To: Design team
Subject: Kick-off, robot vacuum and mop cleaner

Two appliance brands that already buy our motors, gears and mouldings want a complete floor robot to sell under their own names. It vacuums and damp-wipes in one pass, for flats with hard floors, rugs, pets and long hair. We plan 300,000 a year at a middle price, so cost matters, but not ahead of reliability.

What it has to do:
- Turn round between chair legs 400 mm apart and pass under furniture with 110 mm of clearance, finding its way there in the dark.
- Weigh under 4 kg dry, because people carry it upstairs.
- Drive at 0.3 m/s, cross 20 mm door sills and stop at stairs.
- Use a fan rated at 13 kPa.
- Hold 700 ml of dust and 350 ml of water, and stand steadily at any fill.
- Release no water while parked.
- Run from 14.4 V with a rated load of 75 W, for at least 50 minutes at that load.
- Recharge overnight, within 8 hours, on the brands' existing dock. This gives 20 V at 1 A through two sprung contacts 84 mm apart, which touch the robot from below.
- Let the owner empty, fill, change the cloth and clear hair without tools. The brands' repair centres have screwdrivers and little else.
- Pass IEC 60335-2-2.

We have the usual reach of an appliance component firm, in house or through regular suppliers: presses and sheet metal, machining, die casting, plastics and rubber moulding, extrusion, springs and wire, fasteners, plating and painting, textiles, electronics assembly, and catalogue motors, bearings and sensors.

Please come back with a layout, the reasons for it, and a plain list of what it misses.

---

**What the floor asks for**

Full, the robot weighs 3.5 kg × 9.81 + 3.5 N of water + 2 N of dust = 39.8 N. With water at the rear, the two drive wheels carry nearly all of it, about 20 N each. Sills, stairs and hair are the hard cases. Flat floor is easy.

**A round body with a tower**

To turn inside 400 mm, every corner must stay within 200 mm of the centre. A square body at that limit is 283 mm wide and covers 80,000 mm². A circle covers 125,700 mm². I take a circle of 350 mm, which leaves room for the side brush.

A camera would keep the top flat, but it sees little under a dark bed. A turning laser sensor works there and needs a clear view over the lid. The lid is at 79.5 mm, the sensor's window runs from 80.5 to 88.5 mm, and the turret ends at 96.9 mm. The cap floats on three springs and presses a switch when furniture pushes it.

**Where dust and water go**

One rear box for both would be simple to lift out. Behind y = -92 mm there are about 16,200 mm² inside the walls, so 1,050 ml would stand 65 mm high. Only 55 mm lies between floor plate and rim, and the fan needs some of that. So the dust bin sits in the middle, over the brushes, and the tank takes the rear rim above the fan.

Water behind the axle lifts the nose. The tank pulls back with 3.5 N × 127 mm = 445 N mm. Four steel plates over the caster, 262 g in all, give 2.57 N × 128 mm = 329 N mm the other way. I estimate the dry centre of mass 17 mm ahead of the axle, which gives 583 N mm. With tank and bin full, about 50 N mm remain. Without the plates the caster would lift.

**Wheels that climb a sill**

A 50 mm wheel has its centre only 5 mm above a 20 mm edge and would butt against it. A 90 mm wheel would stand higher than the lid. A 70 mm wheel has its centre 15 mm above the edge and fits.

Each wheel hangs on a trailing arm that swings 25 degrees and drops 28 mm. Its spring pulls with an estimated 14 N, which gives 14 × 49.1 / 63 = 11 N at the tyre. The robot's weight overcomes that, so the arm normally rests on its upper stop. Two skids under the nose rise to 20.9 mm and lift the bumper over the sill.

Rated drive needs 0.15 N m per wheel, or 4.3 N at the tyre. The 3 W motor gives 5.3 mN m at 5,400 rpm. A single worm stage of the same ratio, at 40% efficiency, would deliver 0.12 N m. Three spur stages of 58.5 to 1, at about 73%, deliver 0.23 N m. The output shaft runs in two ball bearings, 8 and 5 mm in bore.

**Brushes that follow the rug**

Rollers fixed to the chassis would either dig into a rug or miss a hard floor. I put two contra-rotating rollers, 166 mm long, in a deck hinged 55 mm ahead of their middle. It moves about 5 mm up and 2 mm down, and its own weight keeps the rollers on the floor. A silicone bellows joins it to the bin.

One 15 W motor drives both rollers through 7.1 to 1. It gives 13.6 mN m × 7.1 × 0.7 = 0.068 N m, just short of the 0.07 that the two need together at 1,200 rpm, so the ratio must rise to about 8 to 1, for 0.076, and the motor's heating is to be tested. The side brush needs 0.04 N m at 180 rpm. Its 2 W motor gives about 0.07 N m through 40 to 1, and shares three gears with the wheels: pinion, first gear and second gear.

A screw through the side brush would hold it well, but the owner would need a driver to clear hair. So the TPU brush snaps over a steel stud in its shaft's end. Its 3.4 mm hole stretches by 12% over the 3.8 mm head. At an estimated modulus of 20 N/mm² it presses with 20 × 0.12 / 1.5 = 1.6 N/mm² on 16 mm², or 26 N. On the head's sloping flank, with friction of 0.4, that takes about 1.2 × 26 = 31 N to pull off, which a hand can do.

**Air, water and the cloth**

The 42 W fan draws through the bin and its pleated filter, then blows out of the rear vents. Its impeller needs about 30 W. A rubber flap shuts the bin's inlet when the fan stops.

A gravity drip would go on wetting the floor at the dock. A peristaltic pump pinches its hose shut when it stops, and meters 1 to 5 ml a minute. Rotating mops would add drives and load to a 75 W budget, so the cloth is dragged flat. Its holder squeezes the 4 mm pad to 3 mm.

**Power, sensing and leads**

The rated powers of fan, rollers, wheels, side brush, pump and laser sensor add up to 68 W, which leaves 7 W for the boards. The bought pack holds 14.4 V × 5.2 Ah = 75 Wh. It sits ahead of the rollers, where its 400 g help the caster.

The main board fills the front, with plugs round its edge. Wheel leads have a loop that pays out as the arm drops, and the roller lead has slack for the deck. Fan and pump leads pass between the bin well and the right wheel. Four sensors look for stairs. The bumper moves 4 mm into two optical switches.

**Materials and tooling for 300,000**

At this volume nearly every shaped piece is injection moulded, with walls mostly of 1.4 to 2.5 mm and 0.6 degrees of draft on most of them. Chassis and bottom cover enclose the battery, so they are flame-retardant PC-ABS. Upper shell, lid, bumper, tank and bin are ABS, the bin clear so that its fill shows. Wheel mounts are glass-filled PA6, which holds a pressed pin with less creep. In the wheel and side-brush gearboxes acetal gears run against PA6. The two roller idlers are both acetal and run on each other, which wears faster. The rear one must change to PA6, and the rear roller's gear to acetal. Gaskets are die-cut foam, plates are blanked steel, and studs are cold headed.

**Built from the chassis outward**

Fan, pump and counterweight go into the open chassis from above, and the stair and carpet sensors from below. Deck, wheel modules and side drive follow from below, then main board, laser sensor, shell and bumper. The battery then goes in from below, under a cover with eight screws. To change it, the pad holder and side brush come off first.

Bin, tank, cloth, caster, side brush and both rollers come out by hand.

**Check against the brief**

- 400 mm gap: met. Stiff parts stay within 177 mm of the centre, where the pad holder's release tabs end. The pad's edge reaches 176 mm and the soft side bristles 201 mm, so their tips can brush the legs.
- 110 mm clearance: met, 96.9 mm now and 106 mm with the higher bin. The laser sensor needs no light there.
- Under 4 kg dry: met on the mass budget, 3.5 kg. To be weighed again with the larger motors and caster, the taller walls and a fifth plate of 262 / 4 = 66 g.
- 0.3 m/s: met. It takes 82 rpm on a 70 mm wheel, and the motor gives 5,400 / 58.5 = 92.
- 20 mm sills: missed on the static sum, and to be tested. A full static climb needs 20 N × 31.6 mm = 0.63 N m, and the peak is 0.6. Skids and run-up must help, and the tyre's lugs must hook the edge, since friction alone would need a coefficient of 31.6 / 15 = 2.1. The caster, with a roller of only 24 mm, must also climb the last 10 mm or so. The spring fades to an estimated 4 N at full drop, so a robot stuck on its belly has little grip. The wheels need motors with a peak safely above 0.63 N m, and the caster a larger roller. Both sizes have to be worked out, with their weight and the room they take, which the caster shares with the steel plates under the main board.
- Stairs: to be tested. Stopping before the caster reaches the edge leaves 16 mm, which takes 2.8 m/s². The sensors' delay, at 3 mm per 10 ms, has to be worked out first.
- 13 kPa: met as the fan's rating. Suction at the floor is to be tested.
- 700 ml of dust: missed. About 590 ml remain beside the filter. Bin, shell, bumper, lid, turret and laser sensor must reach 9 mm higher, to 106 mm overall, which adds 172 × 90 × 9 mm = 139 ml and makes about 729 ml, to be measured. The tank must not grow with them, and a fifth plate over the caster has to balance the extra dust.
- 350 ml of water: an estimated 358 ml, to be tested. About 28 ml lie below the valve's port and stay in the tank, so the port must sit lower if the brands count only usable water.
- Steady at any fill: to be tested. The margin is thin, so the robot must start gently. It equals 1.5 mm of the estimated centre of mass, which has to be worked out from the parts and corrected with plates.
- No water while parked: to be tested on the pump.
- 14.4 V, 75 W, 50 minutes: met with a new pack, 60 minutes on nominal capacity. A pack worn to 80% gives 48. The brands have to say if that is enough; 50 would take 62.5 / 0.8 = 78 Wh.
- Dock and overnight charge: met on spacing and time. The contacts are 84 mm apart, and 5.2 Ah at 1 A takes 5.2 hours, plus the taper at the end. To be tested with tank and bin full and the cloth off, when only about 0.4 N holds the nose down on the sprung contacts. The brands must state the contacts' force, and more plates must outweigh it.
- Care without tools: met for bin, filter, tank, cloth and rollers, and for the side brush on the estimated pull of 31 N. Its grip is to be tested on rugs.
- Repair with screwdrivers: met for the battery. To be tested for the drive modules: their leads end under the upper shell, so the clipped front panel must first be prised off unbroken.
- IEC 60335-2-2: to be tested. There is no separate stop button, and the test house has to confirm that the power key will do.
- Rugs in the same pass: missed. The carpet sensor can stop the pump, but the damp cloth stays down. It needs a lift, unless the brands accept a second run for rugs with the cloth off.
- Middle price: not costed.

The model that follows still has the weaker wheel motors, the small caster roller, the low bin, only four steel plates and the roller gears to be replaced. I won't release it for tooling until all five are changed.

design.py (build123d, millimetres) builds the pieces and their assembly, and ends with product, the parts list, where each made piece names the folder of its shop programs. Its other words: bodies: what moves as one, the first standing still; joins: how the copies of a body hold; joints: a tree, each at 0 in the pose drawn; after: joints that move first; holds_by: the pair that keeps a setting, or hand, or load; stops: copies that meet at the end of a range; couples: gears, screws, belts and cables; followers: pushed along until they touch; rolls: how it runs on the floor; springs: their two ends; cables: drawn only; order: each copy with the way it comes from, and how far; show: about six seconds of the product at work; comes_out: pulls right out; along: threaded on before the wire is fixed; beside: lies by the product; bends: pressed aside as the other moves; in_place: wound, tied or threaded where it sits; limbs: a latch, tab or flap that bends as part of its piece; carries: the load of its use; yearly: how many are made in a year; spec: the ratings, loads, sizes and flows of such a product; drives: what moves each axis. Part 1 of 4:

FILE: design.py
"""Round robot vacuum and mop with a lidar turret: x to its right, y forward, z up."""

import math

from build123d import *


# ---------------------------------------------------------------- sizes
SIDES = (1, -1)  # right, left
DRAFT, LAND = 0.6, 2.5
LEAN = math.tan(math.radians(DRAFT))
THICK, WALL, THIN = 2.5, 2, 1.6
BLEND, SMALL_BLEND = 1, 0.8  # radii of the inside corners between thick and between thin walls
SHUT_OFF = 3.5  # draft of the edges along which the halves of a mould shut on each other
GATE_RELIEF = (8, 0.6)  # diameter and depth of the dimple that faces the vestige of a neighbour's gate
PILOT, CLEAR, BOSS = 2.3, 3.2, 6  # for thread-forming screws 2.9
SMALL_PILOT, SMALL_CLEAR, SMALL_BOSS = 1.7, 2.4, 4.6  # for thread-forming screws 2.2
STIFF_PILOT = 1.9  # the same in PC-ABS

# Skin
BODY_R, HEIGHT = 175, 96.9
HEM_Z, SHOULDER_Z, RIM_Z = 20, 73.3, 77.2
SHOULDER_R, RIM_R, CREASE = 174.4, 171, (169.5, 1, 0.3)  # the crease round the rim: radius, width, depth
LID_R, LID_Z, TOP_Z = 164.3, 77.5, 79.5
DECK_Z, CEILING_Z, DECK_R = 75, 72.5, 163.4
SEAM_GAP, SEAM_Y, WING_Y, SEAM_BEND = 0.7, 59.5, 47.5, (103.5, 119.5)
BUMPER_END = ((162, 6.5), (175, -4.6))
SHELL_END = ((162, -5), (175, -15.6))
TANK_END = ((135.8, -92), (146, -100))
TANK_Z, TANK_SEAM_Z, NOTCH_W = 46, 69, 39
HUMP = (58, -155, 10)  # half width, rear and height of the room left for the fan
LIDAR_Y, CAP_R, MOAT_R, RING_R = 59.5, 36, 42, 46
SLIT_Z, CAP_POSTS = (80.5, 88.5), (90, 210, 330)
KEY_Y, KEY_L, KEY_W, KEY_X = 124, 46, 16.5, 12
SIDE_WINDOW = (44.5, 49.5, 33, 17)  # y, z, length, height
FRONT_WINDOW = (0, 62, 52, 11)  # x, z, length, height
GRILLE_Y, GRILLE_Z, GRILLE_SLOTS, GRILLE_PITCH = -44, 46, (11, 17, 19, 17, 11), 3.2
VENT_X, VENT_W, VENT_Z, VENT_PITCH, VENT_ROWS = (42, 64, 86), 20.5, 25, 3.1, 6
STRIP_Z, STRIP_END_Y = 13.5, 9
ARCH_X, ARCH_Z, SKID_X, SKID_Y, SKID_TOP = 42, 21.2, 8, 170.8, 20.9  # the nose clears and mounts a 20 mm threshold
PAD_R, PAD_Y, PAD_FRONT, PAD_T, PAD_NOTCH, BINDING_W, EDGING_W = 173, -3, -80, 4, (20, 15), 6, 3
SPARE_PAD, SPARE_TURN = (232, -265), 184

# Top, under lid and panel
HINGE_X, HINGE_Y, HINGE_Z, HINGE_W, LID_OPEN = 80, 74.5, 73.5, 15, 100
NECK_R, STOP_R, HINGE_PIN = (16.3, 20.6), 23, (2.5, 24)
CLAMP_Z, CLAMP_Y, CLAMP_SCREW = HINGE_Z - HINGE_PIN[0] / 2, (-11.5, 13), (13, -6.5)
LID_MAGNETS, MAGNET = [(s * 120, -70) for s in SIDES], (6, 1.5)
TANK_GATE, TANK_TOP_GATE = (0, -164), (0, -120)
TANK_PEGS, CLIP_W, CLIP_Z, CLIP_OPEN = [(s * 84, -132) for s in SIDES], 14, 62.6, 4
CAP_PLATE = (48, 12.4, 106.6)  # half width, rear, front
CAP_SCREWS = [(s * 42, y) for s in SIDES for y in (22, 97)]
CAP_Z, CAP_TOP, CAP_SINK, CAP_SHOULDER = 73.7, 75.5, 1.2, 3.2  # the turret cap floats under the heads of four shoulder screws
CAP_SPRINGS, CAP_SPRING_Z, CAP_SPRING_D, CAP_WIRE = [(33, 18.5), (-33, 18.5), (0, 99)], 66.5, 4.4, 0.3
CAP_SWITCH, CAP_SLOT = (0, 19, 61), 1  # CAP_SLOT: how much longer than wide the cap's rear holes are
PANEL_HOOKS = [(s * x, y) for s in SIDES for x, y in ((60, 136), (128, 78))]
PANEL_PEGS = [(s * 90, 122) for s in SIDES]
PANEL_BARB, BARB_DROP, BARB_LEAD = 0.8, 0.5, 2.8  # catch, fall of its ramp, lead-in
HOOK_Z, SHELL_GATE, LID_RESTS = 67.5, (-72, 30), [(s * 60, 24) for s in SIDES]
KEY_BOARD_Z, KEY_BOARD_W, KEY_SCREW_X, KEY_PLUG_X, KEY_H, BOARD_T = 66.4, 22, 28, 20, 2.5, 1.6  # KEY_H: PTS636 switch

# Chassis and bottom cover
FLOOR_Z, FLOOR_TOP, FRONT_R, REAR_R, RIB = 20, 22.5, 162, 171.9, 1.4
BELLY_Z, BELLY_TOP, BELLY_R, BELLY_RIM_Z = 9.5, 12, 167, 15.8
BIN_X, BIN_REAR, BIN_FRONT, BIN_STEP, BIN_Z, BIN_TOP, BIN_WALL = 87.6, -85.2, 7.4, -42.8, 14.8, 74.6, 1.4
FOAM, FOAM_GAP = 1.5, 1  # foam gaskets are squeezed by a third
BIN_HINGE_X, BIN_HINGE_Y, KNUCKLE_R, BIN_PIN, BIN_LID_OPEN, BIN_LIFT = 66, -87.3, 1.9, (1.5, 16), 184, 66
BIN_CLIP_W, BIN_CATCH_W, BIN_CATCH_Z, BIN_CLIP_OPEN = 18, 8, 62.6, 6
FLAP_T, FLAP_LAP, FLAP_OPEN = 0.5, 2, 60
SENSE_MAGNET, BIN_MAGNET, MOP_MAGNET = (6, 3), (82.4, -8), (101, -91)
HALL, HALL_PEGS, HALLS = (8, 12, 3), 4, [(95.5, BIN_MAGNET[1], 40.8), (*MOP_MAGNET, 14.8)]  # switches that find the bin and the pad holder
WEIGHT, WEIGHT_Y, WEIGHT_PLATES, WEIGHT_SCREW = (58, 50, 3), 128, 4, (22, 110)  # keeps the caster down with a full tank and no mop
LATCH_Y, LATCH_W, LATCH_X, LATCH_ROOT, LATCH_OPEN = -63, 14, (-91.8, -90), 54, 4
BAY_X, BAY_REAR, BAY_FRONT, BAY_Z, BAY_TOP = 106.2, -40, 34, 39, 40.8
WELL_X, WELL_Y, WELL_Z, WELL_TOP = (108.2, 150.2), (-40, 68), 61.4, 63.2
BATTERY, BATTERY_Y, BATTERY_ROOF = (135, 38, 38), 68, 53.3
TOWERS = [(s * x, y, z) for s in SIDES for x, y, z in ((72, -143, 36), (122, -106, 36), (140, -58, 65), (58, 64, 65), (36, 146, 65))]
COVER_SCREWS = [(s * x, y) for s in SIDES for x, y in ((50, -151), (136, -78), (24, 98), (60, 127))]
COVER_SEAT_Z, CHASSIS_GATE, COVER_GATE, BIN_GATE = 13, (0, -48), (0, 45.3), (0, -64)
BATTERY_SOCKET, SOCKET_EAR, SOCKET_Z, BLADE_PITCH = (-47, 70), 11, 58.3, 4
BOARD_Z, BOARD_R, BOARD_SPAN, BOARD_REAR = 57.5, 158, (-114, 100), 89
BOARD_SCREWS = [(75, 133.5), (-75, 133.5), (34, 101), (-34, 101), (-100, 104)]
CLIFF = (22, 8, 14)
CLIFFS = [(157, -9, 90), (-157, -9, 90), (57, 141, -22), (-57, 141, 22)]  # x, y, turn
CONTACT_X, CONTACT_Y, CONTACT_W, CONTACT_T = 42, 118, 16, 0.4
CONTACT_FLAT, CONTACT_R, CONTACT_TAB, CONTACT_H = 8.1, 1.2, 5, 16
CARPET = (-78, 104)
WALL_SENSOR, ANTENNA = (156.3, 39, 44.5), (-142, -28)
SPEAKER_R, SPEAKER_TURN = 164.5, -14.8
BUMP, BUMP_SPRING_X, BUMP_SPRING_Y, BUMP_SPRING_Z = 4, 24, (150, 167), 26.6
BUMP_SPRING_D, BUMP_WIRE = 7, 0.45
BUMP_PIN, BUMP_ASIDE, BUMP_STOPS, FLAG_X, FLAG_Y = (156.5, 22), 3, (-56, 56), 82, 123
LUG_R, LUG_ANGLES, LUG_TOP = 170, (7, 27, 49, 74, 106, 131, 153, 173), 28

# Gears: (module, teeth, profile shift)
PRESSURE_ANGLE, BACKLASH = 20, 0.16
PINION, FIRST_BIG = (0.5, 11, 0.3), (0.5, 42, -0.3)
FIRST_SMALL, SECOND_BIG = (0.6, 12, 0.3), (0.6, 46, -0.3)
SECOND_SMALL, WHEEL_GEAR, BRUSH_GEAR = (0.8, 12, 0.3), (0.8, 48, -0.3), (0.8, 33, -0.3)
ROLLER_PINION, CLUSTER_BIG, CLUSTER_SMALL = (0.6, 10, 0.3), (0.6, 40, -0.3), (0.6, 14, 0)
IDLER, ROLLER_GEAR = (0.6, 38, 0), (0.6, 25, 0)
CASE_H, CASE_OUT, GEAR_Z, GEAR_TOP = 16, 18, 3.7, 14.3  # from the motor's face outward
AXLE_GATE = (-2.5, 0)  # on the shaft's end, opposite the flat; the side brush's gear has a stud there, and is gated on its sunk web

# Wheel modules
TRACK, WHEEL_R, HUB_R, TYRE_W, LUGS = 240, 35, 29, 20, 20
CASE_X, MOTOR_AHEAD = 131, 50
ARM_PIVOT, ARM_DROP, SPRING_PEG, HORN = (63, 18.4), 25, (58, 67.5), (64.5, 70)  # y, z
SPRING_X, SPRING_POST_Y, SPRING_D, WHEEL_WIRE, PEG_D = 139.5, -11, 6.4, 0.8, 4.5
MOUNT_SCREWS, MOUNT_Z = [(93, 70), (106, 72), (136, 74)], 16.5
WHEEL_MOTOR = (24.4, 31, 17, 3, 6.5, 1.5)  # 370 size: can, length, screw pitch, screw, bearing boss and its height
ENCODER_D, TERMINAL_X, DROP_SWITCH, PLUNGER_TRAVEL = 24, 9.5, (123.5, 36.2), 1.2

# Brush deck
ROLLER_Y, ROLLER_Z, ROLLER_R, CORE_R, ROLLER_L, CHEVRON = (12, -18), 14.5, 14.5, 8, 166, 24
DECK_X, DECK_Y, DECK_FOOT, DECK_ROOF, DECK_WALL = (-88, 103.8), (-35.8, 29.8), 5.5, 31.8, 1.8
DECK_PIVOT, DECK_LIFT, DECK_DROP, DECK_ARM_X = (52, 17.9), 5, 2, (74, 78)
DECK_CLAMP_SCREW = (83, 60)
ROLLER_CASE_X, ROLLER_CASE_H = -91, 12.4
ROLLER_POSTS = [(23, 24), (-29, 24), (-3, 12), (2, 56.5)]  # y, z
ROLLER_CASE_DENT = (63, 19, 35)  # y, z, radius: the gearbox's front is hollowed where the left wheel's motor swings past
ROLLER_MOTOR, ROLLER_PINION_Z = (27.7, 38, 16, 2.5, 10, 2.5), (3, 6.9)  # 385 size
THROAT, BOOT_SEATS, BOOT_WAIST = (-9, 84, 16), (3, 4.5), (-0.6, 36.2)  # y, length, width; margins round it in deck and chassis; margin and height of the fold
GUARD_CLIPS, LIP_Y, NOSE = (-50, 50), -30.6, (29, 41, 10)  # the guard's ramp: heel, tip, height of the tip

# Side brush
BRUSH, BRUSH_R, BRUSH_TURN, BRUSH_SWEEP = (119, 91), 49.5, 93, 12
BRUSH_CASE_Z, BRUSH_CASE_TURN = 34, 155
BRUSH_EARS, BRUSH_POSTS = [(44, 19.8), (38, -20.5), (22, -22.5)], [(-17.5, 0), (58, -11.3)]  # along the case, and outward
BRUSH_MOTOR = (32, 19.5, 17, 2.5, 6.5, 1.5)  # 500 size
BRUSH_STUD = (3.2, 3.8, 3.4)  # neck and head of the stud that the brush snaps over, and the brush's hole

# Caster, lidar, fan and water
CASTER_Y, TRAIL, CASTER_R, CASTER_W, FORK_R, FORK_TOP, SOCKET_TOP = 132, 7, 12, 20, 22.5, 32, 44.6
STEM_Z, STEM_D, STEM_L, STEM_GROOVE = 26.5, 5, 21, (18.05, 18.75, 4)
GRIP_WIRE, CASTER_AXLE = 0.5, (3, 26)
LIDAR_Z, LIDAR_BELT, LIDAR_TURN, BELT_Z, HEAD_PULLEY, MOTOR_PULLEY = 66, 43, -30, 70.7, 56, 9.5
LIDAR_SCREWS = [(s * x, y) for s in SIDES for x, y in ((35, 81), (38, 56))]
LIDAR_MOTOR = (24.4, 12.4, 16, 2, 6.5, 1.5)  # 300 size
FAN, FAN_R, FAN_Z, FAN_EARS = (0, -135), 33, 26.5, (150, 330)
DUCT_X, DUCT_REAR, DUCT_TOP, DUCT_SCREW = 54, -101.4, 48.4, (58.5, -95)
OUTLET = (50, 26.5, 45.5)  # half width, foot and top of the bin's air outlet
PUMP, PUMP_Z, PUMP_EAR, VALVE, NOZZLE, FILLER = (78, -118), 37, 16, (104, -113), (104, -123), (-92, -116)
INLET_EAR, INLET_D, HOSE_END = (104, -104), 6.1, 100.5
STUDS, STUD_NECK, STUD_HEAD, CATCH = [(118, -97), (56, -138)], 1.6, 1.6, (21.6, -149.2)
HOLDER_Z, HOLDER_GATE, TROUGH_X, SPOUTS = (3, 4.8), (0, -105), 106, [(30, -115.8), (90, -115.8)]  # the holder squeezes the pad by a quarter
WELT, RAIL_X, RAIL_TOP, BRIDGES = (0.8, 3.4, 1.1), 148, 6.1, (0, 38, 74, 104, 143)  # the pad's welt: web, width and height of its bead
VELCRO, VELCRO_SIZE = [(s * 97, -124.5, s * 38) for s in SIDES], (56, 14, 0.6)

# Plugs on the main board's edge: x, y of the mouth, and the way it faces
PLUGS = {
    "left drop": (-106, BOARD_REAR, -90), "left wheel": (-94, BOARD_REAR, -90), "rollers": (-67.5, BOARD_REAR, -90), "battery": (-18, BOARD_REAR, -90),
    "lidar": (-55.5, BOARD_REAR, -90), "turret": (-6.5, BOARD_REAR, -90), "bin": (2, BOARD_REAR, -90), "mop": (11, BOARD_REAR, -90), "speaker": (19.5, BOARD_REAR, -90),
    "lidar motor": (42.5, BOARD_REAR, -90), "keys": (KEY_PLUG_X, 103, 90), "pump": (50, BOARD_REAR, -90), "fan": (63, BOARD_REAR, -90),
    "antenna": (-63, 109, 180), "right drop": (BOARD_SPAN[1], 101, 0), "right wheel": (92, BOARD_REAR, -90), "right side": (BOARD_SPAN[1], 112, 0), "left side": (BOARD_SPAN[0], 102, 180),
    **{name: (*polar(BOARD_R - 0.6, angle), angle) for name, angle in (("side brush", 65), ("right cliff", 69.4), ("dock", 96), ("left cliff", 110.6), ("carpet", 115))},
}


# ---------------------------------------------------------------- outlines and features
FROM_RIGHT = Plane.YZ  # outlines in (y, z), depth along x
FROM_REAR = Plane.XZ  # outlines in (x, z), depth along -y
STEEL = []  # each hollow of a moulding, with the way in which the mould's steel draws out of it


def polar(r, angle, centre=(0, 0)):
    return centre[0] + r * math.cos(math.radians(angle)), centre[1] + r * math.sin(math.radians(angle))


def heading(a, b):
    return math.degrees(math.atan2(b[1] - a[1], b[0] - a[0]))


def disc(at, d):
    return Face(Wire.make_circle(d / 2, Plane((at[0], at[1], 0))))


def discs(places, d):
    return [disc(at, d) for at in places]


def ring(at, bore, d):
    return disc(at, d) - disc(at, bore)


def polygon(points):
    """A face through (x, y) or (x, y, corner radius)."""
    area = sum(a[0] * b[1] - a[1] * b[0] for a, b in zip(points, [*points[1:], points[0]]))
    face = Face(Wire.make_polygon([p[:2] for p in (points if area > 0 else points[::-1])]))
    for x, y, r in (p for p in points if len(p) > 2 and p[2]):
        face = face.fillet_2d(r, [face.vertices().sort_by_distance((x, y, 0))[0]])
    return face


def rect(x0, x1, y0, y1, r=0):
    return polygon([(x0, y0, r), (x1, y0, r), (x1, y1, r), (x0, y1, r)])


def patch(at, w, h, r=0, turn=0):
    return Pos(at[0], at[1]) * Rot(0, 0, turn) * rect(-w / 2, w / 2, -h / 2, h / 2, r)


def symmetric(half):
    """A face from its right half."""
    return polygon([*half, *[(-p[0], *p[1:]) for p in half[::-1]]])


def hull(circles, more=0):
    """The outline of a band stretched round circles (centre, radius)."""
    circles = [(at, r + more) for at, r in circles]
    outermost = [max(circles, key=lambda c: polar(1, a / 4)[0] * c[0][0] + polar(1, a / 4)[1] * c[0][1] + c[1]) for a in range(1440)]
    chain = [c for c, before in zip(outermost, outermost[-1:] + outermost) if c != before]
    normals = [heading(a[0], b[0]) - math.degrees(math.acos((a[1] - b[1]) / math.dist(a[0], b[0]))) for a, b in zip(chain, chain[1:] + chain)]
    edges = []
    for k, (at, r) in enumerate(chain):
        start, end, (next_at, next_r) = normals[k - 1], normals[k], chain[(k + 1) % len(chain)]
        edges.append(Edge.make_three_point_arc(polar(r, start, at), polar(r, start + (end - start) % 360 / 2, at), polar(r, end, at)))
        edges.append(Edge.make_line(polar(r, end, at), polar(next_r, end, next_at)))
    return Face(Wire(edges))


def oval(at, length, width, turn=0):
    return hull([(polar(s * (length - width) / 2, turn, at), width / 2) for s in SIDES])


def sector(r0, r1, a0, a1, centre=(0, 0)):
    arcs = [Edge.make_three_point_arc(*[polar(r, a, centre) for a in (a0, (a0 + a1) / 2, a1)]) for r in (r1, r0)]
    face = Face(Wire([arcs[0], Edge.make_line(arcs[0] @ 1, arcs[1] @ 1), arcs[1], Edge.make_line(arcs[1] @ 0, arcs[0] @ 0)]))
    return face if face.normal_at().Z > 0 else -face


def flatted(d, across):
    """A round with one flat."""
    return disc((0, 0), d) & rect(-d, across - d / 2, -d, d)


def prisms(outline, start, end, draft=DRAFT, on=Plane.XY, r=0):
    """Solids that have the outline at start and narrow toward end by the draft; r rounds their edges at end."""
    way, solids = on.z_dir * (end - start), []
    for face in [f for o in (outline if isinstance(outline, list) else [outline]) for f in o.faces()]:
        solid = Solid.extrude(on.offset(start) * face, way)
        walls = [f for f in solid.faces() if abs(f.normal_at().dot(on.z_dir)) < 0.5]
        solid = solid.draft(walls, Plane(on.offset(start).origin, z_dir=way), draft) if draft else solid
        solids.append(solid.fillet(r, solid.faces().sort_by(Axis(on.origin, way))[-1].edges()) if r else solid)
    return solids


def turned(profile, at=(0, 0)):
    """A solid of revolution about z from (r, z) or (r, z, corner radius); its seam lies in front."""
    return Pos(at[0], at[1]) * Solid.revolve(Plane.YZ * polygon(profile), 360, Axis.Z)


def grow(outline, start, end, draft=DRAFT, on=Plane.XY, r=0):
    """Extrudes a wall, rib or boss, narrowing from start to end."""
    add(prisms(outline, start, end, draft, on, r))


def hollow(solids, draws):
    """Takes solids out of the part; draws is the way in which the steel leaves them."""
    add(solids, mode=Mode.SUBTRACT)
    STEEL.append((Vector(draws).normalized(), solids))


def sink(outline, start, end, draft=DRAFT, on=Plane.XY, r=0):
    """Extrudes a pocket or hole, entering at start and narrowing to end."""
    hollow(prisms(outline, start, end, draft, on, r), on.z_dir * (start - end))


def corners(part, kind, where=lambda middle: True):
    """The edges at which two faces meet in a sharp corner, INSIDE or OUTSIDE, chosen by their middle."""
    sides = {}
    for face in part.faces():
        for edge in face.edges():
            if where(edge @ 0.5):
                sides.setdefault(edge, []).append((face.normal_at(edge @ 0.5), edge % 0.5))
    return [edge for edge, two in sides.items() if len(two) == 2 and kind * two[0][0].cross(two[1][0]).dot(two[0][1]) > 0.75]


def gate_relief(at, face, way):
    """A dimple in a face that looks along way."""
    sink(disc(at, GATE_RELIEF[0]), face, face - way[2] * GATE_RELIEF[1], 30)


def bore(places, d, start, end, lead=0.3):
    """Straight holes along z with a lead-in at their mouth."""
    round_holes(places, start, end, [(d / 2 + lead, 0), (d / 2, lead), (d / 2, abs(end - start))])


def pilot(places, d, start, end, lead=0.3):
    """Holes for thread-forming screws, narrowing by the draft."""
    deep = abs(end - start)
    round_holes(places, start, end, [(d / 2 + lead, 0), (d / 2, lead), (d / 2 - (deep - lead) * LEAN, deep)])


def seat(places, d, start, end, lead=0.3):
    """Seats that are drafted down to a straight land, which grips or guides."""
    deep = abs(end - start)
    mouth = d / 2 + (deep - LAND - lead) * LEAN
    round_holes(places, start, end, [(mouth + lead, 0), (mouth, lead), (d / 2, deep - LAND), (d / 2, deep)])


def round_holes(places, start, end, wall):
    """wall: (radius, depth) from the mouth down."""
    profile = [(0, start), *[(r, start + math.copysign(depth, end - start)) for r, depth in wall], (0, end)]
    hollow([turned(profile, at) for at in places], (0, 0, start - end))


UP, DOWN = (0, 0, 1), (0, 0, -1)
INSIDE, OUTSIDE = -1, 1


# ---------------------------------------------------------------- skin
def skin(inset=0, start=HEM_Z):
    """The drum that shell, bumper and tank are cut from, or the room inside a wall of inset."""
    hem_r, top = BODY_R + (BODY_R - SHOULDER_R) * (HEM_Z - start) / (SHOULDER_Z - HEM_Z), RIM_Z - min(inset, WALL)
    r, width, depth = CREASE
    crease = [] if inset else [(r + width / 2, top), (r, top - depth), (r - width / 2, top)]
    return turned([(0, start), (hem_r - inset, start), (SHOULDER_R - inset, SHOULDER_Z - 0.4 * inset, 2),
                   (RIM_R - 0.45 * inset, top, 2), *crease, (0, top)])


def along(line, x, back=0):
    """The point of a slanted joint line at x, set back square to the line."""
    (x0, y0), (x1, y1) = line
    slope = (y1 - y0) / (x1 - x0)
    return x, y0 + slope * (x - x0) - back * math.hypot(1, slope)


def tank_plan(more=0):
    front = TANK_END[0][1] + more
    return symmetric([(TANK_END[0][0] + 0.35 * more, front), along(TANK_END, 190, -more), (190, -190)])


def shell_steps(more=0):
    """What the drum gives up to bumper and tank; with more, the same grown by a wall."""
    ahead = symmetric([along(SHELL_END, 150, more), along(SHELL_END, 190, more), (190, 190)]) - disc((0, 0), 2 * (DECK_R - more))
    half, rear, high = HUMP
    foot = TANK_Z - 0.9 * more
    hump = prisms(rect(-half + more, half - more, rear + more, -80, 8 - more), foot - 1, foot + high, 2, r=BLEND + THICK - more)
    return [*prisms(ahead, 80, 15), prisms(tank_plan(0.3 + more), 80, foot)[0].cut(*hump)]


def bin_lid_notches(behind):
    """Room for the bin lid's two hinges and its clip."""
    return [patch((s * BIN_HINGE_X, BIN_REAR), BIN_PIN[1] + 2, 2 * behind) for s in SIDES] + [patch((0, BIN_FRONT), BIN_CLIP_W + 3, 9.8)]


def lidar_opening():
    return hull([((0, LIDAR_Y), CAP_R - 1), (polar(LIDAR_BELT, LIDAR_TURN, (0, LIDAR_Y)), 8)])


def make_upper_shell():
    hinges = [(s * HINGE_X, HINGE_Y) for s in SIDES]
    clamp_screws = [(x + s * CLAMP_SCREW[0], y + CLAMP_SCREW[1]) for x, y in hinges for s in SIDES]
    key_screws = [(s * KEY_SCREW_X, KEY_Y) for s in SIDES]
    half, rear, front = CAP_PLATE
    shelf, slot = TANK_Z - 0.9 * THICK, HINGE_W / 2 + 0.3
    with BuildPart() as shell:
        add(skin())
        hollow(shell_steps(), UP)
        fillet(corners(shell.part, INSIDE, lambda at: at.Y < TANK_END[0][1] + 1 and at.Z < TANK_SEAM_Z), BLEND)
        room = skin(THICK, start=15).cut(*shell_steps(THICK), *prisms(disc((0, 0), 2 * LID_R + 6), 80, CEILING_Z, 3))
        hollow([room], DOWN)
        fillet(corners(shell.part, INSIDE, lambda at: at.Z < TANK_SEAM_Z or at.Y < BIN_REAR and at.Z < CEILING_Z + 0.1), BLEND)
        sink(disc((0, 0), 2 * LID_R + 1), 80, DECK_Z, 3)
        sink(rect(-200, 200, 5, 200), HEM_Z, CEILING_Z, SHUT_OFF)
        sink(both(150, 164.7, -8.1, 6), HEM_Z, FLOOR_TOP + 0.3, SHUT_OFF)  # clears the chassis
        # Skirt behind the bumper, ribs, sunk seats for the turret cap and the lid's hinges
        inner, outer = DECK_R - 2.8, DECK_R - 0.8
        skirt = Rot(0, 0, 180) * turned([(inner - 2, CEILING_Z + 1), (outer, CEILING_Z + 1), (outer, CEILING_Z), (outer - 0.1, 66.5), (inner + 0.1, 66.5), (inner, CEILING_Z, BLEND), (inner - 2, CEILING_Z)])
        add([skirt & p for p in prisms([sector(inner - 5, outer + 5, *a) for a in ((4, 19), (29, 55), (72, 108), (125, 151), (161, 176))], DECK_Z, 66)])
        grow([patch((s * x, y), w, h) for s in SIDES for x, y, w, h in ((104, -10, RIB, 156), (127, -68, 46, RIB), (80, 14, 48, RIB), (108, 96, RIB, 46))], CEILING_Z, 68.5)
        grow(rect(-half - 2.3, half + 2.3, rear - 2.3, front + 2.3, 5), CEILING_Z, CEILING_Z - WALL)
        grow([rect(x - 20.3, x + 20.3, y + CLAMP_Y[0] - 2.3, y + CLAMP_Y[1] + 2.3, 3) for x, y in hinges], CEILING_Z, CLAMP_Z - WALL)
        grow([rect(x + s * (slot + 0.2), x + s * (slot + 1.8), y - 26.5, y + 12) for x, y in hinges for s in SIDES], CEILING_Z, 66.5)
        grow([rect(x - slot - 1, x + slot + 1, y - 26.2, y - 24.4) for x, y in hinges], CEILING_Z, 67.5)
        grow([patch(at, 8, RIB) for at in pairs([DROP_SWITCH])], CEILING_Z, WELL_TOP + 5.85)  # keep the drop switches on their pegs
        grow(discs(CAP_SCREWS + clamp_screws, SMALL_BOSS + 0.2), CEILING_Z - 1, 65.5)
        grow(discs(key_screws, SMALL_BOSS + 0.2), CEILING_Z, KEY_BOARD_Z + BOARD_T)
        grow([rect(x - 5, x + 5, y - 2.4, y - 0.8) for x, y in PANEL_HOOKS], CEILING_Z, HOOK_Z, 0)
        for z, root in ((36, shelf), (65, CEILING_Z)):
            places = [t for t in TOWERS if t[2] == z]
            grow(discs(places, BOSS + 0.2), root, z)
            pilot(places, PILOT, z, root + 0.6)
        pilot(key_screws, SMALL_PILOT, KEY_BOARD_Z + BOARD_T, CEILING_Z + 1)
        grow(discs([*LID_RESTS, SHELL_GATE], 4.4), DECK_Z, LID_Z, 3)
        sink(rect(-half - 0.3, half + 0.3, rear - 0.3, front + 0.3, 3) + patch((half, LIDAR_Y), 2.4, 9, 0.5), DECK_Z, CEILING_Z)  # notched, like the clamps' seats, for the vestige of a gate
        grow(discs(LID_MAGNETS, MAGNET[0] + 2.8), DECK_Z, LID_Z - MAGNET[1], 3)
        sink(discs(LID_MAGNETS, MAGNET[0] + 0.1), LID_Z - MAGNET[1], LID_Z - 2 * MAGNET[1] - 0.1)
        sink([rect(x - 18.3, x + 18.3, y + CLAMP_Y[0] - 0.3, y + CLAMP_Y[1] + 0.3, 1) + patch((x, y + CLAMP_Y[1]), 6, 2, 0.5) for x, y in hinges], DECK_Z, CLAMP_Z)
        sink([rect(x - slot, x + slot, y - NECK_R[1] - 0.4, y + 9.6) for x, y in hinges], DECK_Z, CLAMP_Z - WALL)
        sink([lidar_opening(), oval((0, KEY_Y), KEY_L - 6, KEY_W - 5), *[oval(at, 3.7, 3.1) for at in PANEL_PEGS],
              rect(-BIN_X - 0.6, BIN_X + 0.6, BIN_REAR - 1, BIN_FRONT + 0.6, 4) + rect(LATCH_X[0] - 0.3, 0, LATCH_Y - LATCH_W / 2 - 0.5, LATCH_Y + LATCH_W / 2 + 0.5) + bin_lid_notches(4.5)], DECK_Z, CEILING_Z - WALL, 1)
        sink([rect(x - 4.4, x + 4.4, y - 0.8, y + 1.8) for x, y in PANEL_HOOKS], DECK_Z, CEILING_Z, 0)
        pilot(CAP_SCREWS, SMALL_PILOT, CEILING_Z, 65.5)
        pilot(clamp_screws, SMALL_PILOT, CLAMP_Z, 65.5)
        # Wells for the turret cap's springs, and holes for its finger and the water inlet
        grow(discs(CAP_SPRINGS, CAP_SPRING_D + 3.6), CEILING_Z - 1, CAP_SPRING_Z - 1.5)
        sink(discs(CAP_SPRINGS, CAP_SPRING_D + 0.5), CEILING_Z, CAP_SPRING_Z)
        sink(disc(CAP_SWITCH, 4.6), CEILING_Z, CEILING_Z - WALL, 1)
        bore([VALVE], INLET_D + 0.25, shelf, TANK_Z, 0.8)
        # Pegs that locate the tank, and the window that its clip catches in
        grow(discs(TANK_PEGS, 7), TANK_Z, TANK_Z + 5, 3)
        sink(discs(TANK_PEGS, 3.4), shelf, TANK_Z + 3, 3)
        gate_relief(TANK_GATE, TANK_Z, UP)
        sink(rect(-CLIP_W / 2 - 0.5, CLIP_W / 2 + 0.5, CLIP_Z - 4.2, CLIP_Z), 92.5, 88.8, 0, FROM_REAR)
        # Exhaust vents at the back, speaker grille on the right
        inside = turned([(0, 0), (BODY_R - 4, 0), (BODY_R - 4, 80), (0, 80)])
        vents = [rect(s * x, s * (x + VENT_W), VENT_Z + k * VENT_PITCH, VENT_Z + k * VENT_PITCH + 1.6) for s in SIDES for x in VENT_X for k in range(VENT_ROWS)]
        hollow([v - inside for v in prisms(vents, 190, 120, 0, FROM_REAR)], (0, -1, 0))
        slots = [oval((GRILLE_Y, GRILLE_Z + (k - 2) * GRILLE_PITCH), length, 1.2) for k, length in enumerate(GRILLE_SLOTS)]
        sink(slots, 190, 162, 0, FROM_RIGHT)
    return shell.part


def top_plan(side):
    """Lid (side -1) or front panel (side 1): one disc, parted at the stepped seam."""
    off, (inner, outer) = side * SEAM_GAP / 2, SEAM_BEND
    seam = symmetric([(inner + off / 3, SEAM_Y + off, 14), (outer + off / 3, WING_Y + off, 14), (190, WING_Y + off), (190, side * 190)])
    return seam - disc((0, LIDAR_Y), 2 * RING_R + 0.6)


def top_plate(side):
    plate = turned([(0, LID_Z), (LID_R, LID_Z), (LID_R - 0.05, TOP_Z, 0.8), (0, TOP_Z)])
    return plate & prisms(top_plan(side), LID_Z, TOP_Z + 1, 2)[0]


def make_lid():
    with BuildPart() as lid:
        add(top_plate(-1))
        # Stiffening ribs beside the bin, and studs that locate the hinge arms
        grow([rect(s * x - 0.6, s * x + 0.6, -60, y) for s in SIDES for x, y in ((98, 40), (128, 30))], LID_Z, DECK_Z + 0.5, 1)
        grow([sector(157, 158.2, a, a + 44) for a in (-32, 168)] + [r for y in (-50, -15, 20) for r in both(98, 150, y - 0.6, y + 0.6)], LID_Z, DECK_Z + 0.5, 1)
        grow(discs([(s * HINGE_X, 48) for s in SIDES], 2.4), LID_Z, LID_Z - 1.6, 1)
        grow(discs(LID_MAGNETS, MAGNET[0] + 2.8), LID_Z, LID_Z - MAGNET[1], 3)
        sink(discs(LID_MAGNETS, MAGNET[0] + 0.1), LID_Z - MAGNET[1], LID_Z)
        for at in (SHELL_GATE, TANK_TOP_GATE):
            gate_relief(at, LID_Z, DOWN)
    return lid.part


def make_front_panel():
    with BuildPart() as panel:
        add(top_plate(1))
        sink(oval((0, KEY_Y), KEY_L + 0.3, KEY_W + 0.3), TOP_Z, LID_Z, 1)
        # Clips, feet and the pegs that guide the bumper
        grow([rect(x - 4, x + 4, y - 0.6, y + 0.7) for x, y in PANEL_HOOKS], LID_Z, HOOK_Z - BARB_DROP - BARB_LEAD)
        for x, y in PANEL_HOOKS:
            tip, z = y - 0.8 - PANEL_BARB, HOOK_Z - BARB_DROP
            grow(polygon([(y - 0.4, HOOK_Z + 0.18), (tip, z), (tip, z - 0.5), (y - 0.4, z - BARB_LEAD)]), x - 3.5, x + 3.5, 0, FROM_RIGHT)
        grow([rect(s * x - 0.65, s * x + 0.65, y0, y1) for s in SIDES for x, y0, y1 in ((38, 112, 146), (74, 90, 130), (108, 68, 104), (140, 54, 68))], LID_Z, DECK_Z, 1)
        grow(discs(PANEL_PEGS, 3), LID_Z, CEILING_Z)
    return panel.part


def make_hinge_arm():
    """Gooseneck, drawn about its pin with the width along z."""
    inner, outer = NECK_R
    lid, ceiling, spoke = LID_Z - HINGE_Z, CEILING_Z - HINGE_Z, 189 + LID_OPEN
    foot_end = 36 - HINGE_Y
    neck = sector(inner, outer, 160, spoke) & rect(-30, 30, -30, lid)
    lug = Rot(0, 0, LID_OPEN) * rect(-STOP_R, -inner - 1.5, ceiling - 3.8, ceiling)  # meets the underside of the shell's deck
    outline = neck + lug + rect(foot_end, -inner - 0.5, lid - 2.2, lid) + hull([((0, 0), 3), (polar(outer - 2.3, spoke), 2.2)])
    with BuildPart() as arm:
        grow(outline, 0, HINGE_W / 2)
        grow(outline, 0, -HINGE_W / 2)
        for s in SIDES:
            seat([(0, 0)], HINGE_PIN[0] - 0.03, s * HINGE_W / 2, 0)
        sink(disc((48 - HINGE_Y, 0), 2.6), -lid - 1, -lid + 2.3, 0, FROM_REAR)
    return arm.part


def make_hinge_clamp():
    (d, length), slot = HINGE_PIN, HINGE_W / 2 + 0.3
    with BuildPart() as clamp:
        grow(rect(-18, 18, *CLAMP_Y, 1), 0, 1.8, 1)
        grow(patch((0, 0), length + 4, d + 3.6), 1.8, d + 1.8, 5)
        sink(patch((0, 0), length + 0.6, d + 0.2), 0, d + 0.15, 0)  # the pocket's ends keep the pin from walking
        sink(rect(-slot, slot, CLAMP_Y[0] - 1, 4.5), d + 1.8, 0)
        sink(discs(pairs([CLAMP_SCREW]), SMALL_CLEAR), 1.8, 0, 0)
    return clamp.part


def make_turret_cap():
    """Three springs hold it up; a push from above or in front sinks its rear onto a switch."""
    half, rear, front = CAP_PLATE
    (sill, lintel), hole = SLIT_Z, CAP_SHOULDER + 0.25
    local = lambda places: [(x, y - LIDAR_Y) for x, y, *z in places]
    with BuildPart() as cap:
        grow(rect(-half, half, rear - LIDAR_Y, front - LIDAR_Y, 3), CAP_Z, CAP_TOP, 1)
        add(turned([(0, DECK_Z), (RING_R - 0.2, DECK_Z), (RING_R - 0.3, TOP_Z - 0.2, 0.5), (MOAT_R, TOP_Z - 0.2, 0.5), (MOAT_R - 0.6, 76, 1),
                    (CAP_R + 2.2, 76, 1), (CAP_R + 1.2, sill), (0, sill)]))
        hollow([turned([(0, CAP_Z), (CAP_R + 0.55, CAP_Z), (CAP_R + 0.45, sill), (CAP_R, lintel), (0, lintel)]),
                turned([(MOAT_R + 1, CAP_Z), (RING_R - 1.7, CAP_Z), (RING_R - 1.8, 77.5), (MOAT_R + 1.1, 77.5)])], DOWN)
        add(turned([(0, lintel), (CAP_R, lintel), (CAP_R - 0.15, HEIGHT, 1.2), (0, HEIGHT)]))
        hollow([turned([(0, lintel), (CAP_R - WALL, lintel), (CAP_R - WALL - 0.1, HEIGHT - WALL, 0.6), (0, HEIGHT - WALL)])], DOWN)
        post = turned([(CAP_R - WALL + 0.2, CAP_Z), (CAP_R + 1.5, CAP_Z), (CAP_R + 1.1, sill), (CAP_R, lintel), (CAP_R - WALL, lintel)])
        add([post & prisms(patch(polar(CAP_R, a), 12, 4.6, turn=a), CAP_Z, lintel)[0] for a in CAP_POSTS])
        # Pegs in the springs, the finger over the switch; for the screws' shoulders, holes in front and slots behind, so that the rear sinks freely
        grow(discs(local(CAP_SPRINGS), 3), CAP_Z, CAP_Z - 2.5, 3)
        grow(discs(local([CAP_SWITCH]), 3), CAP_Z, CAP_SWITCH[2] + 4 + PLUNGER_TRAVEL + 0.1)
        sink([disc(at, hole) if at[1] > 0 else oval(at, hole + CAP_SLOT, hole, 90) for at in local(CAP_SCREWS)], CAP_TOP, CAP_Z, 0)
    return cap.part


def make_turret_spring():
    return coil(CAP_SPRING_D, CAP_WIRE, CAP_Z - CAP_SPRING_Z)


def make_key_pad():
    with BuildPart() as pad:
        grow(oval((0, 0), KEY_L + 6, KEY_W + 6), DECK_Z, LID_Z, 1)
        grow(oval((0, 0), KEY_L - 0.3, KEY_W - 0.3), LID_Z, TOP_Z, 1)
        fillet(pad.faces().sort_by(Axis.Z)[-1].edges(), 0.4)
        sink(oval((0, 0), KEY_L - 2.5, KEY_W - 2.5), DECK_Z, TOP_Z - 1.5, 1)
        grow(discs([(s * KEY_X, 0) for s in SIDES], 3.6), TOP_Z - 1.5, KEY_BOARD_Z + BOARD_T + KEY_H + 0.1, 1)  # plungers
    return pad.part


def cam_window(at, r, way):
    """A pin rests in the apex; its 45 degree flanks turn a push from the side into travel to the rear."""
    corners = [(s * BUMP_ASIDE, y) for s in SIDES for y in (BUMP_ASIDE, BUMP + 0.3)]
    return hull([((at[0] + x, at[1] + way * y), r) for x, y in [(0, 0), *corners]])


def make_bumper():
    y, z, length, height = SIDE_WINDOW
    lugs = [polar(LUG_R, a) for a in LUG_ANGLES]
    rear, front = BUMP_SPRING_Y
    with BuildPart() as bumper:
        add(skin())
        hollow([skin(THICK, start=15)], DOWN)
        tabs = [rect(x - 7.5, x + 7.5, py - 4.5, py + 25, 2) for x, py in PANEL_PEGS]
        behind = symmetric([along(BUMPER_END, 150), along(BUMPER_END, 190), (190, -190)])
        sink([disc((0, 0), 2 * FRONT_R) - tabs], 80, RIM_Z - WALL)
        hollow(prisms(behind, 80, 15), (0, -1, 0))
        sink([cam_window(at, 1.75, 1) for at in PANEL_PEGS], RIM_Z, DECK_Z, 0)
        sink(rect(-ARCH_X, ARCH_X, 160, BODY_R + 30), HEM_Z - 1, ARCH_Z + 0.4)
        # Screw lugs, spring seats, switch flags, and ribs that stop on the chassis
        inside = skin(1)
        feet = [hull([(at, SMALL_BOSS / 2), (polar(BODY_R, a), 2)]) for at, a in zip(lugs, LUG_ANGLES)]
        seats = [rect(x - 4, x + 4, front, BODY_R) - rect(x - 2.4, x + 2.4, front + 1.6, BODY_R) for x in (-BUMP_SPRING_X, BUMP_SPRING_X)]
        flags = [rect(s * FLAG_X - 0.8, s * FLAG_X + 0.8, FLAG_Y + 2, BODY_R) for s in SIDES]
        stops = [rect(x - 0.8, x + 0.8, math.sqrt(FRONT_R ** 2 - (abs(x) - 0.8) ** 2) + BUMP, BODY_R) for x in BUMP_STOPS]
        add([p & inside for p in (*prisms(feet, LUG_TOP, HEM_Z), *prisms(stops, LUG_TOP, HEM_Z, 0), *prisms(seats, 30.3, 23), *prisms(flags, 68.5, 63))])
        grow([disc((s * BUMP_SPRING_X, BUMP_SPRING_Z), 5.4) for s in SIDES], -front - 1, -front + 3, 3, FROM_REAR)
        sink([disc((s * BUMP_SPRING_X, BUMP_SPRING_Z), 2.4) for s in SIDES], -front + 3, -front, 3, FROM_REAR)
        pilot(lugs, SMALL_PILOT, HEM_Z, LUG_TOP - 1.5)
        sink(oval((y, z), length + 0.5, height + 0.5), 176, 158, DRAFT, FROM_RIGHT)
        sink(oval(FRONT_WINDOW, FRONT_WINDOW[2] + 0.3, FRONT_WINDOW[3] + 0.3), -176, -168, DRAFT, FROM_REAR)
    return bumper.part


SIDE_WINDOW_AT = Plane((0, *SIDE_WINDOW[:2]), x_dir=(0, 1, 0), z_dir=(1, 0, 0)).location
FRONT_WINDOW_AT = Plane((FRONT_WINDOW[0], 0, FRONT_WINDOW[1]), x_dir=(-1, 0, 0), z_dir=(0, 1, 0)).location


def window(place, length, height):
    """A curved pane, nearly flush in the bumper, with a flange bonded to the inside."""
    drum = lambda inset: place.inverse() * Rot(0, 0, 180) * skin(inset)
    with BuildPart() as pane:
        add(prisms(oval((0, 0), length + 0.2, height + 0.2), 155, 176, 0.8)[0] & drum(0.3))
        add(prisms(oval((0, 0), length + 6, height + 6), 155, 176, 0.8)[0] & drum(THICK))
        hollow([drum(THICK + 1.3)], DOWN)
    return pane.part


def make_side_window():
    return window(SIDE_WINDOW_AT, *SIDE_WINDOW[2:])


def make_front_window():
    return window(FRONT_WINDOW_AT, *FRONT_WINDOW[2:])


def make_bumper_strip():
    web = HEM_Z - WALL
    pins = [(s * BUMP_PIN[0], BUMP_PIN[1]) for s in SIDES]
    with BuildPart() as strip:
        add(turned([(165, HEM_Z), (174.3, HEM_Z), (174.1, STRIP_Z, 1), (172.6, STRIP_Z), (172.5, web), (165.1, web)]))
        first, *others = [cam_window(on_brush_case(at), r + 0.5, 1) for at, r in (*brush_case_circles()[:2], (BRUSH_POSTS[0], 3.7))]
        sink([rect(-190, 190, -190, STRIP_END_Y), first + others], STRIP_Z - 1, HEM_Z)  # clears the side brush's drive
        # An arch over the skids, and tongues under the chassis with pins that run in its windows
        grow(ring((0, 0), 334, 344.4) & rect(-ARCH_X, ARCH_X, 0, 190), HEM_Z, ARCH_Z + THIN, 1)
        sink(rect(-ARCH_X + WALL, ARCH_X - WALL, 150, 190), STRIP_Z - 1, ARCH_Z)
        sink(rect(-ARCH_X - 18, ARCH_X + 18, 150, 190), STRIP_Z - 1, web)
        grow([rect(x - math.copysign(3, x), math.copysign(166, x), y - 5, y + 5, 1) for x, y in pins], HEM_Z - 0.2, web, 1)
        grow(discs(pins, 4), HEM_Z - 0.2, FLOOR_TOP, 1)
        sink(discs([polar(LUG_R, a) for a in LUG_ANGLES], SMALL_CLEAR), web, HEM_Z, 0)
    return strip.part


def clip_recess(more=0):
    return rect(-CLIP_W / 2 - 1 - more, CLIP_W / 2 + 1 + more, TANK_END[0][1] - 4 - more, -80)


def make_tank():
    plan = lambda inset: disc((0, 0), 2 * (SHOULDER_R - inset)) & tank_plan(-inset)
    half, rear, high = HUMP
    hump = lambda more: prisms(rect(-half - more, half + more, rear - more, -80, 8 + more), TANK_Z - 1, TANK_Z + high + more, 2, r=BLEND + THICK + more)
    with BuildPart() as tank:
        grow(plan(0), TANK_SEAM_Z, TANK_Z)
        hollow(hump(0.3), DOWN)
        fillet(corners(tank.part, OUTSIDE, lambda at: at.Z < TANK_Z + high + 0.5), 1.5)
        sink(clip_recess(), TANK_Z - 1, TANK_SEAM_Z)
        hollow([prisms(plan(THIN), TANK_SEAM_Z, TANK_Z + THIN)[0].cut(*hump(0.3 + THIN), *prisms(clip_recess(THIN), TANK_Z - 1, TANK_SEAM_Z + 1))], UP)
        fillet([e for e in corners(tank.part, INSIDE, lambda at: at.Z > TANK_Z + 1) if e.bounding_box().max.Z < TANK_SEAM_Z - 1], SMALL_BLEND)
        # Sockets for the shell's pegs, and the valve's sleeve, which is wider where it is slit, so that the O-ring passes
        grow(discs(TANK_PEGS, 10.4), TANK_Z + THIN, TANK_Z + 7, 3)
        sink(discs(TANK_PEGS, 7.3), TANK_Z, TANK_Z + 5.4, 3)
        grow(disc(VALVE, 14), TANK_Z + THIN, TANK_Z + 11)
        sink(patch(VALVE, 15, 3), TANK_Z + 11, TANK_Z + 5)
        round_holes([VALVE], TANK_Z + 11, TANK_Z + 1.2, [(5.5, 0), (5.4, 6.1), (4.97, 6.9), (4.97, 9.8)])
        sink(disc(VALVE, 6), TANK_Z + 1.2, TANK_Z, 0)
    return tank.part


def make_tank_top():
    plan = lambda inset: disc((0, 0), 2 * (SHOULDER_R - inset)) & tank_plan(-inset)
    notch = lambda more: rect(-NOTCH_W / 2 - more, NOTCH_W / 2 + more, -190, -LID_R + 5 + more, 2)
    with BuildPart() as top:
        add(skin(start=TANK_SEAM_Z) & prisms(tank_plan(), TANK_SEAM_Z, 80)[0])
        grow(plan(THIN + 0.1), TANK_SEAM_Z, TANK_SEAM_Z - 1.2, 2)  # locating lip
        room = prisms(plan(THIN + 1.2), TANK_SEAM_Z - 1.2, RIM_Z - THIN, r=SMALL_BLEND)[0] & skin(THIN, start=60)
        hollow([room.cut(*prisms([notch(THIN), oval(FILLER, 39, 25)], 80, RIM_Z - THIN - 1.2, 2), *prisms(clip_recess(THIN + 1), 80, TANK_SEAM_Z - 2))], DOWN)
        # The clip, which hangs in its recess, and a finger pocket
        sink(clip_recess(THIN), TANK_SEAM_Z - 2, TANK_SEAM_Z)
        sink(clip_recess(-0.25), TANK_SEAM_Z, RIM_Z - THIN)
        face = TANK_END[0][1] - 0.15
        clip = [(face, RIM_Z - THIN), (face, CLIP_Z + 0.17), (face + 1.05, CLIP_Z - 0.71), (face + 1.05, CLIP_Z - 1.3), (face, CLIP_Z - 3.6), (face - 1.3, CLIP_Z - 3.6), (face - 1.5, RIM_Z - THIN)]
        grow(polygon(clip), -CLIP_W / 2, CLIP_W / 2, 0, FROM_RIGHT)
        grow(patch((0, -145), 43, 17, 4), RIM_Z - THIN, 66.6, 1, r=SMALL_BLEND + 1.5)
        fillet(corners(top.part, INSIDE, lambda at: math.dist((at.X, at.Y), (0, -145)) < 22 and at.Y > -155), SMALL_BLEND)
        sink(patch((0, -145), 40, 14, 2.5), RIM_Z, 68.1, 1, r=SMALL_BLEND)
        grow(disc(VALVE, 4), RIM_Z - THIN, TANK_Z + 11.05)  # holds the valve down
        sink([notch(0), oval(FILLER, 36, 22)], RIM_Z, RIM_Z - 1.2, 3)  # finger notch under the lid, seat of the filler plug
        sink(disc(FILLER, 15), RIM_Z - 1.2, RIM_Z - THIN - 1.2, 0)
    return top.part

def make_filler_plug():
    with BuildPart() as plug:
        grow(oval((0, 0), 35, 21), 0, 1.2, 2)
        add(turned([(0, 0), (7.7, 0), (7.7, -3), (7, -4.5), (0, -4.5)]))
        sink(disc((0, 0), 11.5), -4.5, 0, 2)
        sink(disc((0, 0), 1.3), 1.2, 0, 0)  # air hole
    return plug.part


# ---------------------------------------------------------------- chassis and bottom cover
def both(x0, x1, y0, y1, r=0):
    """A rectangle on the right and its mirror image."""
    return [rect(s * x0, s * x1, y0, y1, r) for s in SIDES]


def pairs(places):
    return [(s * x, y) for s in SIDES for x, y in places]


def swung(at, pivot, angle):
    return polar(math.dist(at, pivot), heading(pivot, at) + angle, pivot)


def on_brush_case(at):
    return swung((BRUSH[0] + at[0], BRUSH[1] - at[1]), BRUSH, BRUSH_CASE_TURN)


def plenum_plan(more=0):
    return symmetric([(50.5 + more, -90 + more), (50.5 + more, -99.4 - more), (24 + more, -103 - more), (17 + more, -141 - more / 2), (8 + more / 2, -151 - more)])


def fan_ears():
    return [polar(FAN_R + 5, a, FAN) for a in FAN_EARS]


def pump_ears():
    return [(PUMP[0], PUMP[1] + s * PUMP_EAR) for s in SIDES]


def socket_ears():
    return [(BATTERY_SOCKET[0], BATTERY_SOCKET[1] + s * SOCKET_EAR) for s in SIDES]


def throat(more=0):
    """The dirt's way from the deck into the bin, with a margin."""
    y, length, width = THROAT
    return patch((0, y), length + 2 * more, width + 2 * more, 4 + more)


WEIGHT_Z = FORK_TOP + 3  # on the caster's housing


def make_counterweight():
    length, width, thickness = WEIGHT
    return sheet(patch((0, WEIGHT_Y), length, width, 5) - discs(pairs([WEIGHT_SCREW]), CLEAR + 0.1) - disc((0, CASTER_Y), 10), thickness)
